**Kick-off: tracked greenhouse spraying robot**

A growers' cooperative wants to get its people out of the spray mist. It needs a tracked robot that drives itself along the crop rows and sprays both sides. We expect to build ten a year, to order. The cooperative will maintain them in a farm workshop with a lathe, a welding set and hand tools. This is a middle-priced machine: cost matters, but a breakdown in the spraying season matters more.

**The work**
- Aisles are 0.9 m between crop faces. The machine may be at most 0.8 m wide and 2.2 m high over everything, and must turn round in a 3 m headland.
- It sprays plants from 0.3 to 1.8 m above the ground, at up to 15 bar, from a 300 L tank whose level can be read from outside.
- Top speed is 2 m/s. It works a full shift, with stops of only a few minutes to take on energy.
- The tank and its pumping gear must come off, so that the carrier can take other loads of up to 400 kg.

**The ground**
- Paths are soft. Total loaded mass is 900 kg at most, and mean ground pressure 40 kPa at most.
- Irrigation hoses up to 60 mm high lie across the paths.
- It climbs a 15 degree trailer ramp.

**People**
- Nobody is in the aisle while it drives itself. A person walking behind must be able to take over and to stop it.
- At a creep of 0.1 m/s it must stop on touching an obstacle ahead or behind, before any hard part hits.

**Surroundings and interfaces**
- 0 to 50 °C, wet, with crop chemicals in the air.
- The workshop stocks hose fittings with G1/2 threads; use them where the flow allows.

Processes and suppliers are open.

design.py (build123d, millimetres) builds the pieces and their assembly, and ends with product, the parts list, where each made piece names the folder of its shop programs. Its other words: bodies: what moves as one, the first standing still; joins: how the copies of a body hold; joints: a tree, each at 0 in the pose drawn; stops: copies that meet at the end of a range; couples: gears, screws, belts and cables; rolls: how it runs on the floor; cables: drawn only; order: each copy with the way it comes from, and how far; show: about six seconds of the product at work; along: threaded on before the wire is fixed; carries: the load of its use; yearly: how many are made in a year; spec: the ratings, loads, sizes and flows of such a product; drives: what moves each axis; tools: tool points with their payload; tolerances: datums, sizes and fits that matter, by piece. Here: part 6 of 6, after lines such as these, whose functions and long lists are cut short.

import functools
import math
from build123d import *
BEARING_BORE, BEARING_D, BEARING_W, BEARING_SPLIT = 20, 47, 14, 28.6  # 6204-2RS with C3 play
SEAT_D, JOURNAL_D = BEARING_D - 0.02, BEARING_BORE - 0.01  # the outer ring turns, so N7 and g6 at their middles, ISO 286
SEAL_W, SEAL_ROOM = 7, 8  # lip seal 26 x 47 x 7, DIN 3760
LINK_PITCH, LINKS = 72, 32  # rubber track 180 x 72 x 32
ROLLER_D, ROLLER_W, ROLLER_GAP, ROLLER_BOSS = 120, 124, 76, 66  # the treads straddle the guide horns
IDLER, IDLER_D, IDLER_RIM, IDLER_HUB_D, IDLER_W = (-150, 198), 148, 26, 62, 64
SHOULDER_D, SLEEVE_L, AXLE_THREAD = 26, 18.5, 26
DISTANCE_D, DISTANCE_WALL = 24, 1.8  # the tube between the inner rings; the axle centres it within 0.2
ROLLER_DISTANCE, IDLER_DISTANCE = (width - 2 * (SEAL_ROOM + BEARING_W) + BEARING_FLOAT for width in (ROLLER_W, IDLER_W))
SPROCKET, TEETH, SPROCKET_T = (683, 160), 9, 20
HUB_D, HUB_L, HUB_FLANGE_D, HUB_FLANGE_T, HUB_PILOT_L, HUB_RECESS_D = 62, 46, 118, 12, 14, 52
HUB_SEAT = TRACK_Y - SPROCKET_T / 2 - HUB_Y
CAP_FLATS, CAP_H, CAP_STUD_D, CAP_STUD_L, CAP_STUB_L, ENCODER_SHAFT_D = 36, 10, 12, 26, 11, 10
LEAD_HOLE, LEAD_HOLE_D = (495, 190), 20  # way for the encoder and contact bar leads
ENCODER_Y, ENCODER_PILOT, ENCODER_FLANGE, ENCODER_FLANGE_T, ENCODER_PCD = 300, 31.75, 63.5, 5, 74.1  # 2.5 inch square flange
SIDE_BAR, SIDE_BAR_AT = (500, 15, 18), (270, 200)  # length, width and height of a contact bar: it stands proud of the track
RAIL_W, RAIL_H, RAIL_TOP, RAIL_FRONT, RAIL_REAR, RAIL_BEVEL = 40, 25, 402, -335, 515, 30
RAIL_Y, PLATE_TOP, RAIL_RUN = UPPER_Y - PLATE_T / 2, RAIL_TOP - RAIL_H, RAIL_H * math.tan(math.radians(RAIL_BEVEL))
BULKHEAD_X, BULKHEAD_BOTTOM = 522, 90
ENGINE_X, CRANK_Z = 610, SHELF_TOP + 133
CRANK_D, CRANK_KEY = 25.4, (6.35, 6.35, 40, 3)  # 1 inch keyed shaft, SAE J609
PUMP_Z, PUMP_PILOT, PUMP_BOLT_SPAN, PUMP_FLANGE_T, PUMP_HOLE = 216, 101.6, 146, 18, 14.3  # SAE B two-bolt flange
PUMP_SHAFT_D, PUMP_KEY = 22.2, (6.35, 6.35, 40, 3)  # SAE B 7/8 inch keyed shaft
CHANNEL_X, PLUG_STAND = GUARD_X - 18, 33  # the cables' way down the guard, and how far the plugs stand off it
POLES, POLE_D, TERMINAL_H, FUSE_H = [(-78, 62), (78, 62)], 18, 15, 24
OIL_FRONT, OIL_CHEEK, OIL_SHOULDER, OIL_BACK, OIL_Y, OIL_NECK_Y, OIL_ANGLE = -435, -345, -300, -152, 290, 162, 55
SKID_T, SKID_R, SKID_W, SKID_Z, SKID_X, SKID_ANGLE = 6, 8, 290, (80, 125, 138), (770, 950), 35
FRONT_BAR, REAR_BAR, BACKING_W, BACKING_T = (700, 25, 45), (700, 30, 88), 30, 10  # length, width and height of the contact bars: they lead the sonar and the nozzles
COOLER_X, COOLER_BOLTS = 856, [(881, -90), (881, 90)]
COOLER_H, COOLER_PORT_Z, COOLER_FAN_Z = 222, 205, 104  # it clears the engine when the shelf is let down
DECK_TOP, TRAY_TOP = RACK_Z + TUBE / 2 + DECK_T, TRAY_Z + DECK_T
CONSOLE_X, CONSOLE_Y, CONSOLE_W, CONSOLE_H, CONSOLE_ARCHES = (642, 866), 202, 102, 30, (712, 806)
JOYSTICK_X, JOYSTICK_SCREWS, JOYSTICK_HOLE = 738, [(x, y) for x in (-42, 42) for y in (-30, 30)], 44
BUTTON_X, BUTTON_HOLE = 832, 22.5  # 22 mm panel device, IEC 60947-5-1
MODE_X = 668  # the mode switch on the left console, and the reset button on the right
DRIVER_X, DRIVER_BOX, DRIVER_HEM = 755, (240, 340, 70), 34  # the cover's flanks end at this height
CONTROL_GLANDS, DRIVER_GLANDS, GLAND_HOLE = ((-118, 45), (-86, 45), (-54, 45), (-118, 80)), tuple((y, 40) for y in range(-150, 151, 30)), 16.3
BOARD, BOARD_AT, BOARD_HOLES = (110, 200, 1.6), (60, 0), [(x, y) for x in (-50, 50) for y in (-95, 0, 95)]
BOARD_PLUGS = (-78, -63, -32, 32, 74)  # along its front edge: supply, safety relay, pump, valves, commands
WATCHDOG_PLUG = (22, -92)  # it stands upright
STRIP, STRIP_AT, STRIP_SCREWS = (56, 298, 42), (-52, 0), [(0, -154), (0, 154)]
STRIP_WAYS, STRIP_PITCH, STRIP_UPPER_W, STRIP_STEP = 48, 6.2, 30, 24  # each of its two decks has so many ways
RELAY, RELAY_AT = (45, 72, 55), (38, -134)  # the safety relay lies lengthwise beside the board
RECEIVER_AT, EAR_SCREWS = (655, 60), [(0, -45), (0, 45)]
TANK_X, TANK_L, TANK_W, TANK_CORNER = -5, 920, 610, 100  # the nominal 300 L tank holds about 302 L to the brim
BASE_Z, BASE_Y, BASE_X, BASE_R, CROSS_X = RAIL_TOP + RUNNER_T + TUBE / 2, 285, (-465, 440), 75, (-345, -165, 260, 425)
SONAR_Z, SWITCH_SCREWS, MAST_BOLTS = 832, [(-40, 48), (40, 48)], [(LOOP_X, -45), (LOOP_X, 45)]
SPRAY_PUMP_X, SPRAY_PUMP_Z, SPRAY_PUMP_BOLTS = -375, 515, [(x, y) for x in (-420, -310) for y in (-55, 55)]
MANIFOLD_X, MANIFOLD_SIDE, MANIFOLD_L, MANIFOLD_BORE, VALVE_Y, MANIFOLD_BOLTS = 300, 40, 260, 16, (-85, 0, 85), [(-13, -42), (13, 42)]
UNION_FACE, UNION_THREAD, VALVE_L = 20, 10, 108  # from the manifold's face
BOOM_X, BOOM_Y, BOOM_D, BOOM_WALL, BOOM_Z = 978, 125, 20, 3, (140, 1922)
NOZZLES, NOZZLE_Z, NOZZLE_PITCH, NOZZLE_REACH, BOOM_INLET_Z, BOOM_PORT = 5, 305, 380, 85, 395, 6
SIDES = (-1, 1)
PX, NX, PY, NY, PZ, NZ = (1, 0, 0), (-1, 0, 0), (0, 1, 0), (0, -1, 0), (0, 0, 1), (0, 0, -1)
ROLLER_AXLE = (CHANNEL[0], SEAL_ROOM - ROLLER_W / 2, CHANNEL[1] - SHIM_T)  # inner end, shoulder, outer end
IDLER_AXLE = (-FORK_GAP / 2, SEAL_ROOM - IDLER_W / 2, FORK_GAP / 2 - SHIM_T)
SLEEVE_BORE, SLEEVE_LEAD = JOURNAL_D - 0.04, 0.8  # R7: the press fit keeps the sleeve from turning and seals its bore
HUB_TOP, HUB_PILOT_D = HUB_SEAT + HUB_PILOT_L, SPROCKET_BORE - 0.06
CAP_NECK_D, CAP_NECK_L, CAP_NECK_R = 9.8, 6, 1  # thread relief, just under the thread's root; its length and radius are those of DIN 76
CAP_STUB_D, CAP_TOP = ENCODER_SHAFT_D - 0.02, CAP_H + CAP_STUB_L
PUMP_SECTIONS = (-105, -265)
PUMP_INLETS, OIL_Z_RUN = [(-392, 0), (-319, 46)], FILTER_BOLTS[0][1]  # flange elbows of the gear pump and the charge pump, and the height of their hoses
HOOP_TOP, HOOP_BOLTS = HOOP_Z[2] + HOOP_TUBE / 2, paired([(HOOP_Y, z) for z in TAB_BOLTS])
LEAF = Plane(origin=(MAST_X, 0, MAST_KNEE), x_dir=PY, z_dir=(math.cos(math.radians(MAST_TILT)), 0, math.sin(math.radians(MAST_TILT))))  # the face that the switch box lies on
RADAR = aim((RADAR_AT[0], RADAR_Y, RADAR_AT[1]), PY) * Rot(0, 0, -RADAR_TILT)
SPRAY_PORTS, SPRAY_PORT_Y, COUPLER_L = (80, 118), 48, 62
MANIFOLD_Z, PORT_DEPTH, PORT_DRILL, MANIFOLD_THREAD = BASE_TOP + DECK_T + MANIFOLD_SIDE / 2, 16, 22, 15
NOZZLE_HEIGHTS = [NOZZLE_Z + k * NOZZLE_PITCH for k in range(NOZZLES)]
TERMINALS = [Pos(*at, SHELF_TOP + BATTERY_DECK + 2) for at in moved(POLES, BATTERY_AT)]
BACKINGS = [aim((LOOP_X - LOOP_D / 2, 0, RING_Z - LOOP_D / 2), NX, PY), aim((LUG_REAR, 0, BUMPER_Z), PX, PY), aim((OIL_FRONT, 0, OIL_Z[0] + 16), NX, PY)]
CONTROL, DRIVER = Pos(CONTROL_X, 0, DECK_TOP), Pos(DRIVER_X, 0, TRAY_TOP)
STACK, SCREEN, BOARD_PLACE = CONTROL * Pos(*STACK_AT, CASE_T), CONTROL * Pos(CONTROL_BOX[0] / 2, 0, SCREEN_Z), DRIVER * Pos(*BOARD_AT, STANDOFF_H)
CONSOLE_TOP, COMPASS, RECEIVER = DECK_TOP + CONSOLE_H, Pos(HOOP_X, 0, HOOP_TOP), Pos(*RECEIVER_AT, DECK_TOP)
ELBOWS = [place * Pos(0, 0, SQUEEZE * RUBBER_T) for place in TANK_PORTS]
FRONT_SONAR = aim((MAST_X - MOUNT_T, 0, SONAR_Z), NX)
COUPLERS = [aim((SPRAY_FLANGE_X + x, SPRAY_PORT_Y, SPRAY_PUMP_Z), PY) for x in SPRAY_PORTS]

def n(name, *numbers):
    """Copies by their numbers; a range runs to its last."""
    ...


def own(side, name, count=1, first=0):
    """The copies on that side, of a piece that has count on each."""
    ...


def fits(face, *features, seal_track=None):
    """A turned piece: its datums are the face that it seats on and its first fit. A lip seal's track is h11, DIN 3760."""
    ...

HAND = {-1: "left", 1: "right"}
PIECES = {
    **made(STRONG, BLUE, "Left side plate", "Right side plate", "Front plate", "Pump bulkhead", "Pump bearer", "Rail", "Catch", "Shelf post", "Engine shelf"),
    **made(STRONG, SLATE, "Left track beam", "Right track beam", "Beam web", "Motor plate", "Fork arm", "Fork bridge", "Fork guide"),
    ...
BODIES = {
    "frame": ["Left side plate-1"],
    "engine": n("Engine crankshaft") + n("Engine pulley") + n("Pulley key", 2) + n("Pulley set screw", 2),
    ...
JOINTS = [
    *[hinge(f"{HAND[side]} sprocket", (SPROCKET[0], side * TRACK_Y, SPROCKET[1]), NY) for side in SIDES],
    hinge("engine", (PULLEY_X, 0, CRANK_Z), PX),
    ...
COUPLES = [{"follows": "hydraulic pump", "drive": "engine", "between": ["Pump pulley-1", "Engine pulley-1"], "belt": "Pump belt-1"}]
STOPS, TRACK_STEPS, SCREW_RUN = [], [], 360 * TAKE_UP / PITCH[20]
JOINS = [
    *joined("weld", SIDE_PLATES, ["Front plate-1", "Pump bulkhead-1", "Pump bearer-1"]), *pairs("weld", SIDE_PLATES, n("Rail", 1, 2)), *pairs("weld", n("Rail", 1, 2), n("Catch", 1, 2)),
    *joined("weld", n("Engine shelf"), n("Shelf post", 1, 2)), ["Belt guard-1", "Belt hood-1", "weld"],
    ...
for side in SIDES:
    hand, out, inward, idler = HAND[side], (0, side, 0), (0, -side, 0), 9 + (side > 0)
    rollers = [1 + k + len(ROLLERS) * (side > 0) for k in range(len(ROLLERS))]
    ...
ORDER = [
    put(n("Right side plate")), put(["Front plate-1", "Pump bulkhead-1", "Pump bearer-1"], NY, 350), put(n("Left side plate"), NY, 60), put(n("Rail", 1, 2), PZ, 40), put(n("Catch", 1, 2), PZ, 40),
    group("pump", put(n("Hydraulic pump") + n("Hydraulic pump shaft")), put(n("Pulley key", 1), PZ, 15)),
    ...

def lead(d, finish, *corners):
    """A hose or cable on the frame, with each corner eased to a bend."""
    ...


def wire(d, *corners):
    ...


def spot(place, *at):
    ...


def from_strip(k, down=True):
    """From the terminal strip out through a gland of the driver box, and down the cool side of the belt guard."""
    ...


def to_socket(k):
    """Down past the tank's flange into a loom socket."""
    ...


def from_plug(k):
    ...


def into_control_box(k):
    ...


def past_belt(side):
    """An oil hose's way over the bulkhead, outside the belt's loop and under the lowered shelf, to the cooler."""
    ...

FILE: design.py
LOOM_Y, LOOM_Z, COOLER_PORT = 205, RAIL_TOP - 4, SKID_Z[1] + SKID_T + COOLER_PORT_Z
BUNCH_X = 570  # where the cables turn, ahead of the driver box's glands
FAN_Z = SKID_Z[1] + SKID_T + COOLER_FAN_Z
SENSOR_Z, STRIP_BACK = DECK_TOP + CONTROL_GLANDS[3][1], DRIVER_X + STRIP_AT[0] + STRIP[0] / 2
PLUS, MINUS = TERMINALS
YELLOW, HOSE_GREY = "#c9b428 rubber", "#555a60 rubber"

# Hose clips, crimped hose ends, cable ties and the sensors' own plugs are left undrawn
HOSES = [
    # Spray liquid: sump, strainer, pump, manifold; the regulating valve spills back to the tank, and the pump's second outlet stirs it through the jet.
    lead(32, YELLOW, spot(ELBOWS[2], 45, 0, 42), (238, -228, 492), (95, -228, 506)),
    lead(32, YELLOW, (-65, -228, 506), (-130, -228, 506), (-280, -258, 520), (-556, -240, 479), (-542, 50, 479), (-440, 50, 479)),
    lead(18, HOSE_GREY, (-455, 0, 581), (-515, 0, 581), (-515, 122, 538), (-330, 122, 525), (-240, 195, 470), (200, 245, MANIFOLD_Z), (300, 245, MANIFOLD_Z), (300, 166, MANIFOLD_Z)),
    lead(18, HOSE_GREY, (428, 0, MANIFOLD_Z), (484, 0, MANIFOLD_Z), (470, -165, 526), (300, -170, 528), (-150, -170, 528), (-400, -200, 545), (-490, -195, 512), (-590, -170, 560), (-548, -156, 790), (-485, -156, 845), spot(ELBOWS[0], 45, 0, 22)),
    wire(12, spot(ELBOWS[1], 45, 0, 22), (18, -320, 560), (-40, -315, 462), (-170, -280, 452), (-250, -200, 468), (-225, -95, 510), (-215, -55, 607), (-270, 0, 607), (SPRAY_PUMP_X + 50, 0, 607)),
    *[wire(16, (428, side * 85, MANIFOLD_Z), (456, side * 85, MANIFOLD_Z), (505, side * 104, 380), (580, side * 106, 378), (620, side * 108, 368), (790, side * 112, 368), (850, side * BOOM_Y, 368),
           (895, side * BOOM_Y, BOOM_INLET_Z), (BOOM_X - 48, side * BOOM_Y, BOOM_INLET_Z)) for side in SIDES],
    # Oil: the track motors' closed loops are steel pipes. Charge oil comes through the right filter in hose of 19 bore; the pump's case drains straight to the tank.
    wire(27, (-192, 90, OIL_Z_RUN), (-130, 90, OIL_Z_RUN)),
    wire(27, (-46, 90, OIL_Z_RUN), (80, 90, OIL_Z_RUN), (140, 46, OIL_Z_RUN), (188, 46, OIL_Z_RUN)),
    wire(19, (205, -46, 284), (205, -46, OIL_Z_RUN), (60, -46, OIL_Z_RUN), (0, -30, OIL_Z_RUN), (-195, -30, OIL_Z_RUN)),
    # The gear pump draws its 24 L/min through hose of 25 bore, and drives the spray motor through the valve block; its oil returns through the cooler and the left filter.
    wire(34, (-257, 30, OIL_Z_RUN), (-20, 30, OIL_Z_RUN), (70, 0, OIL_Z_RUN), (112, 0, OIL_Z_RUN)),
    wire(16, (130, -56, PUMP_Z), (130, -110, PUMP_Z), (30, -110, 240), (0, -25, 255), (-62, -25, 255)),
    wire(14, (-62, 25, 255), (-25, 25, 255), (-15, 62, 300), (-15, 62, 440), (-40, 170, SPRAY_PUMP_Z), spot(COUPLERS[1], 0, 0, COUPLER_L + 60), spot(COUPLERS[1], 0, 0, COUPLER_L)),
    wire(14, (-62, -25, 215), (20, -25, 215), (25, 58, 290), (25, 58, 440), (10, 205, SPRAY_PUMP_Z), spot(COUPLERS[0], 0, 0, COUPLER_L + 95), spot(COUPLERS[0], 0, 0, COUPLER_L)),
    wire(19, (-62, 25, 215), (-20, 25, 215), (50, 95, 215), (190, 105, 356), *past_belt(1)),
    wire(19, (-46, -90, OIL_Z_RUN), (20, -90, OIL_Z_RUN), (120, -100, 356), *past_belt(-1)),
    wire(19, (-195, -90, OIL_Z_RUN), (-130, -90, OIL_Z_RUN)),
    # Petrol
    wire(9, (665, -140, 899), (665, -140, 850), (600, -140, 820), (600, -20, 745), (670, -20, 745)),
]

# Supply rails
#   12 V: the 45 Ah battery, charged with 20 A by the engine; 150 A to the starter; through the 25 A fuse on the plus pole to the terminal strip and the key switch.
#   12 V safe: from the driver board's 10 A fuse through the safety relay's contacts, 7.1 A at most. It feeds all solenoids and valves; without it the pumps spring to neutral and the booms shut.
#   Each load's return runs in its own cable to the terminal strip and on to the minus pole, which is strapped to the engine's foot.
#   12 V and 5 V regulated: the 60 W converter, for the PC/104 stack, the screen and the sensors. 5 V logic, 50 mA: the driver board's regulator.
# Stop loop: each of the safety relay's two channels runs through a contact of the stop button, of the five contact bars, of the radio and of the board's watchdog,
#   which opens 0.2 s after the computer's heartbeat ends. The relay stays out until both channels have closed again and the reset button is pressed and let go;
#   it does not come in if one of its own contacts has welded. The board's READY line tells the computer, and the board drives nothing until all commands have been at zero.
#   The stop button's NO contact also grounds the ignition. A bridging plug stands in for the nose bar when the sprayer is off.
# Manual: the mode switch stays where it is set. Its two NO contacts bridge bars, radio and watchdog, never the stop button, and its NC contact opens the board's mode line,
#   which shorts the computer's commands to ground. After a reset, each track creeps while its joystick's enabling button is held, so two hands back the robot straight off.
#   The driver board holds it to that creep in reverse and in manual, and the front sonar slows it to that 1 m before an obstacle. Nobody is in the aisle while it sprays.
# Terminal strip, 85 of 96 ways: supplies and returns 19, coils 16, fan 1, engine 2, commands and status 16, stop channels 18, reset 2, sensor signals 11.
# Loads and inputs, by the gland of the driver box that their cable leaves, counted from the left
#   1: left joystick and mode switch (board inputs, stop loop), key switch.   11: right joystick (board input), stop button and reset button (safety relay).
#   2: supply, commands, heartbeat, READY and the radio's stop contacts, to the control box.   3: the 11 sensor signals and their regulated 12 V, to the control box.
#   4 and 9: encoder (counter board) and side contact bar (stop loop) of each track.
#   5 and 8: sonars and pressure sensor (analogue input board), radar (counter board), nose bar (stop loop), switch box (three board inputs of its own, which overrule the computer).
#   6: two boom valves at 0.7 A and the regulating valve at 1 A (board outputs 1 to 3).
#   7: four pump solenoids at 1.5 A, two at a time (outputs 5 to 8), implement valve at 1.7 A (output 4), cooler fan at 5 A (key switch), lower bar and rear bar (stop loop).
#   10: battery, and the engine's ignition and starter relay.   Compass and radio receiver go straight to the control box.
WIRES = [
    *[wire(9, *from_strip(k, False), (BUNCH_X, side * CONSOLE_Y, 1085), (BUTTON_X, side * CONSOLE_Y, 1110), (BUTTON_X, side * CONSOLE_Y, CONSOLE_TOP - 40)) for side, k in zip(SIDES, (0, 10))],
    *[wire(5, (MODE_X - 30, side * CONSOLE_Y, 1091), (MODE_X, side * CONSOLE_Y, 1118), (MODE_X, side * CONSOLE_Y, CONSOLE_TOP - 40)) for side in SIDES],
    *[wire(5, (JOYSTICK_X - 30, side * CONSOLE_Y, 1098), (JOYSTICK_X, side * CONSOLE_Y, 1125), (JOYSTICK_X, side * CONSOLE_Y, CONSOLE_TOP - 42)) for side in SIDES],
    wire(9, *from_strip(1, False), (BUNCH_X, -190, 1060), (BUNCH_X, -190, 1215), *into_control_box(0), (740, -90, 1295), (740, 10, 1295), (740, 10, 1262)),
    wire(8, *from_strip(2, False), (BUNCH_X, -100, 1160), (BUNCH_X, CONTROL_GLANDS[3][0], SENSOR_Z), (720, CONTROL_GLANDS[3][0], SENSOR_Z), (720, -38, SENSOR_Z - 8)),
    wire(5, spot(COMPASS, 48, 0, 45), (612, 0, HOOP_TOP + 45), *into_control_box(1), (721, -38, 1215)),
    wire(5, spot(RECEIVER, 0, -37, 30), (RECEIVER_AT[0], 0, 1213), (618, -20, 1220), *into_control_box(2), (740, -66, 1199.5), (740, -38, 1199.5)),
    wire(3, *[(698, CONTROL_GLANDS[k][0], DECK_TOP + CONTROL_GLANDS[k][1] + rise) for k, rise in ((2, 0), (2, 20), (0, 20), (0, 0))]),  # the receiver's supply and stop contact
    wire(4, (745, 40, 1262), (745, 40, 1300), (745, 92, 1300), (745, 92, 1260)),
    wire(4, (775, 74, 1230), (775, 62, 1230), (765, 62, 1205), (760, 57, 1204)),
    wire(5, (785, 10, 1200), (810, 10, 1200), (810, 10, 1260), (833, 10, 1260)),
    *[wire(3, (STRIP_BACK, y, 1043), (DRIVER_X + BOARD_AT[0] - BOARD[0] / 2 + 2, y, 1043)) for y in BOARD_PLUGS],
    wire(5, (STRIP_BACK, RELAY_AT[1], 1050), spot(DRIVER, RELAY_AT[0] - RELAY[1] / 2, RELAY_AT[1], 30)),  # the safety relay's supply, channels and reset
    wire(4, spot(BOARD_PLACE, -53, BOARD_PLUGS[1], 9), spot(BOARD_PLACE, -70, BOARD_PLUGS[1], 14), spot(BOARD_PLACE, -74, -118, 24), spot(DRIVER, RELAY_AT[0] - RELAY[1] / 2, -120, 32)),  # its contacts
    wire(4, spot(BOARD_PLACE, *WATCHDOG_PLUG, 14), spot(BOARD_PLACE, *WATCHDOG_PLUG, 45), spot(DRIVER, STRIP_AT[0] + 40, WATCHDOG_PLUG[1], 50), spot(DRIVER, STRIP_AT[0] + STRIP_UPPER_W / 2, WATCHDOG_PLUG[1], 36)),
    *[wire(7, *from_strip(k), (CHANNEL_X, side * 60, 330), (LEAD_HOLE[0], side * 100, 285), (LEAD_HOLE[0], side * 130, 235), (LEAD_HOLE[0], side * 130, LEAD_HOLE[1]), (LEAD_HOLE[0], side * 300, LEAD_HOLE[1]),
           (590, side * 312, 205), (630, side * 322, 238), (SPROCKET[0], side * (ENCODER_Y + 28), 238), (SPROCKET[0], side * (ENCODER_Y + 28), SPROCKET[1] + 45)) for side, k in zip(SIDES, (3, 8))],
    *[wire(4, (SIDE_BAR_AT[0] + SIDE_BAR[0] / 2, side * 344, SIDE_BAR_AT[1]), (545, side * 343, 203), (582, side * 343, 203), (592, side * 337, 215), (603, side * 315, 216)) for side in SIDES],
    *[wire(d, *from_strip(k), *to_socket(plug)) for plug, (d, k) in enumerate(((10, 4), (7, 5), (9, 7)))],
    lead(10, HOSE_GREY, *from_plug(0), (495, -LOOM_Y, 500), (470, -LOOM_Y, LOOM_Z), (-500, -LOOM_Y, LOOM_Z), (-505, -120, 440), (-540, -105, 740), (-540, -45, 800), spot(LEAF.location, -45, -40, 35), spot(LEAF.location, -45, -6, 35)),
    wire(9, *from_plug(2), (495, LOOM_Y, 500), (470, LOOM_Y, LOOM_Z), (-400, LOOM_Y, LOOM_Z), (-405, 262, 455), (-375, 262, 535), spot(RADAR, 82, 0, 43), spot(RADAR, 45, 0, 43)),
    wire(5, spot(FRONT_SONAR, 0, 0, -74), (-472, 0, SONAR_Z), (-478, 45, 835), spot(LEAF.location, 45, -30, 35), spot(LEAF.location, 45, -6, 35)),
    wire(4, spot(BACKINGS[0], 160, FRONT_BAR[1] / 2, 17), spot(BACKINGS[0], 160, 30, 17), (-580, 165, 722), (-525, 60, 735), (-525, 48, 830), spot(LEAF.location, 45, -22, 35)),
    *[wire(5, (x, side * 188, 467), (x, side * 168, 467), (x - 40, side * 168, 440), (x - 40, side * LOOM_Y, LOOM_Z)) for side in SIDES for x in (CROSS_X[0], CROSS_X[3])],
    wire(5, (MANIFOLD_X, -208, MANIFOLD_Z), (MANIFOLD_X, -235, MANIFOLD_Z), (MANIFOLD_X, -235, 415), (330, -LOOM_Y, LOOM_Z)),
    wire(7, *from_plug(1), (455, 0, 545), (440, 0, 530), (417, 0, 530)),
    *[wire(5, (475, -55, 560), (452, side * 85, 545), (440, side * 85, 530), (417, side * 85, 530)) for side in SIDES],
    wire(9, *from_strip(6), (CHANNEL_X, 12, 372), (150, -12, 372), (-104, -12, 372), (-104, 0, 340), (-104, 0, 305)),
    *[wire(5, (x + 55, 12 - (CHANNEL_X - x - 55) / 15, 372), (x, side * 65, 380), (x, side * 65, 346)) for side in SIDES for x in (BULKHEAD_X + dx for dx in PUMP_SECTIONS)],
    wire(4, (OIL_FRONT - 15, 140, 121), (OIL_FRONT - 15, 140, 108), (-390, 140, 110), (-200, 30, 112), (-40, 0, 112), (-40, 0, 290), (-40, -6, 372)),
    wire(6, (CHANNEL_X, 12, 420), (CHANNEL_X + 8, 88, 376), (605, 88, 374), (640, 50, 350), (775, 0, 310), (775, 0, FAN_Z), (COOLER_X - 50, 0, FAN_Z)),
    wire(4, spot(BACKINGS[1], 165, REAR_BAR[1] / 2, 17), spot(BACKINGS[1], 165, 37, 17), (990, 165, 185), (915, 100, 200), (915, 30, 360), (815, 10, 360), (760, 6, 315)),
    wire(9, *from_strip(9, False), (BUNCH_X, 112, 960), (598, 112, 870), (598, 112, 690), (598, 250, 700), spot(PLUS, 0, -28, 80), spot(PLUS, 0, -28, FUSE_H)),
    lead(6, "black silicone", (598, 112, 760), (596, 150, 670), (596, 155, 580), (622, 155, 570), (622, 132, 570)),
    lead(9, "red rubber", spot(PLUS, -15, 0, 8), spot(PLUS, -48, 0, 8), (572, 225, 530), (575, 145, 503), (ENGINE_X + 40, 145, 503)),
    lead(9, "black silicone", spot(MINUS, 15, 0, 8), spot(MINUS, 52, 0, 8), (820, 300, 445), (818, 152, 430), (750, 152, 430), (750, 112, 430)),
]

TRACK_SPEED = 2000 / (TEETH * LINK_PITCH) * 360  # 2 m/s, in degrees of sprocket a second

product = {
    "name": "Tracked greenhouse spraying robot",
    "yearly": 10,
    "pieces": PIECES,
    "bodies": BODIES,
    "joins": JOINS,
    "joints": JOINTS,
    "stops": STOPS,
    "couples": COUPLES,
    "drives": [
        *[{"joint": f"{HAND[side]} sprocket", "by": own(side, "Track motor") + own(side, "Track motor shaft"), "rated": 400, "peak": 500, "speed": round(TRACK_SPEED), "brake": False} for side in SIDES],
        {"joint": "engine", "by": ["Engine-1", "Engine crankshaft-1"], "rated": 39, "peak": 44, "speed": 3600 * 6, "brake": False},
        {"joint": "spray pump", "by": ["Spray motor-1", "Spray motor shaft-1"], "rated": 40, "peak": 54, "speed": 550 * 6, "brake": False},
    ],
    "tools": [{"on": own(side, "Rail")[0], "at": [TANK_X, side * RAIL_Y, RAIL_TOP], "payload_kg": 200} for side in SIDES],  # the carrier is rated for 400 kg
    "rolls": {"along": list(NX), "wheels": [[f"{HAND[side]} sprocket", own(side, "Sprocket")[0]] for side in SIDES]},  # it rolls on its tracks, which these sprockets drive
    "carries": [{"on": n("Rail", 1, 2), "newtons": 4000}, {"on": n("Ring half", 1, 2), "newtons": 3300}],
    "cables": HOSES + WIRES,
    "order": ORDER,
    "show": [
        {"move": {"engine": 1440}, "seconds": 1},
        {"move": {"engine": 6480, "spray pump": 1440, "roll": 1800}, "seconds": 3.5, "steady": True},
        {"move": {"engine": 8640, "spray pump": 2160, "roll": 1650}, "seconds": 1.5, "steady": True},
    ],
    "spec": {
        "size": [1700, 700, None], "grams": 462000, "volts": 12, "use": "vehicle, outdoor, wet", "celsius": [0, 50], "rpm": 3600,
        "hot": {"Engine-1": 120, "Engine muffler-1": 400},  # crankcase and exhaust
        "loads": [*[{"joint": f"{HAND[side]} sprocket", "newton_metres": 400} for side in SIDES], *[{"in": copy, "bar": 15} for copy in n("Manifold") + n("Boom", 1, 2)]],
        "mates": [["Port boss-1", "G1/2"], ["Manifold-1", "G1/2"]],
        "flows": [
            {"of": "water", "bar": 0, "in": spot(ELBOWS[0], 42, 0, 22), "out": spot(ELBOWS[2], 42, 0, 42), "bore": 8},
            {"of": "water", "bar": 15, "in": [MANIFOLD_X, MANIFOLD_L / 2 + 33, MANIFOLD_Z], "out": [MANIFOLD_X + MANIFOLD_SIDE / 2 + VALVE_L - 3, VALVE_Y[0], MANIFOLD_Z], "bore": 8},
            *[{"of": "water", "bar": 15, "in": [BOOM_X - 45, side * BOOM_Y, BOOM_INLET_Z], "out": [BOOM_X + NOZZLE_REACH, side * (BOOM_Y + 34), NOZZLE_HEIGHTS[-1]], "bore": 5} for side in SIDES],
        ],
    },
    "tolerances": {
        **{name: fits((SEAT_D / 2 - 2, 0, width / 2 - SEAL_ROOM - BEARING_W), *[((SEAT_D / 2, 0, end * (width / 2 - BEARING_W)), "JS7") for end in (1, -1)]) for name, width in (("Track roller", ROLLER_W), ("Idler", IDLER_W))},
        **{name: fits((SHOULDER_D / 2 - 1, 0, shoulder), ((JOURNAL_D / 2, 0, 0), "js6"), seal_track=(SHOULDER_D / 2, 0, shoulder - 4)) for name, (_, shoulder, _) in (("Roller axle", ROLLER_AXLE), ("Idler axle", IDLER_AXLE))},
        **{name: fits((-bore / 2 - 5, 0, 0), ((-bore / 2, 0, HUB_L / 2), "H7")) for name, bore in (("Engine pulley", CRANK_D), ("Pump pulley", PUMP_SHAFT_D))},
        "Sprocket hub": fits((-HUB_FLANGE_D / 2 + 5, 0, HUB_SEAT), ((-HUB_PILOT_D / 2, 0, HUB_SEAT + HUB_PILOT_L / 2), "h8")),  # its taper is tried with a plug gauge and blue
        "Shaft cap": fits((CAP_FLATS / 2 - 2, 0, 0), ((CAP_STUB_D / 2, 0, CAP_H + CAP_STUB_L / 2), "h8"), ((CAP_NECK_D / 2, 0, -CAP_NECK_L / 2), "h11")),
        **{name: {"general": "ISO 2768-mK", "datums": [[DISTANCE_D / 2 - 1, 0, 0]], "features": [{"at": [DISTANCE_D / 2 - 1, 0, length], "place": 0.05}]}
           for name, length in (("Roller distance tube", ROLLER_DISTANCE), ("Idler distance tube", IDLER_DISTANCE))},
        "Axle sleeve": fits((SHOULDER_D / 2 - 1, 0, 0), ((SLEEVE_BORE / 2, 0, SLEEVE_L / 2), "JS7"), seal_track=(SHOULDER_D / 2, 0, SLEEVE_L / 2)),
    },
}
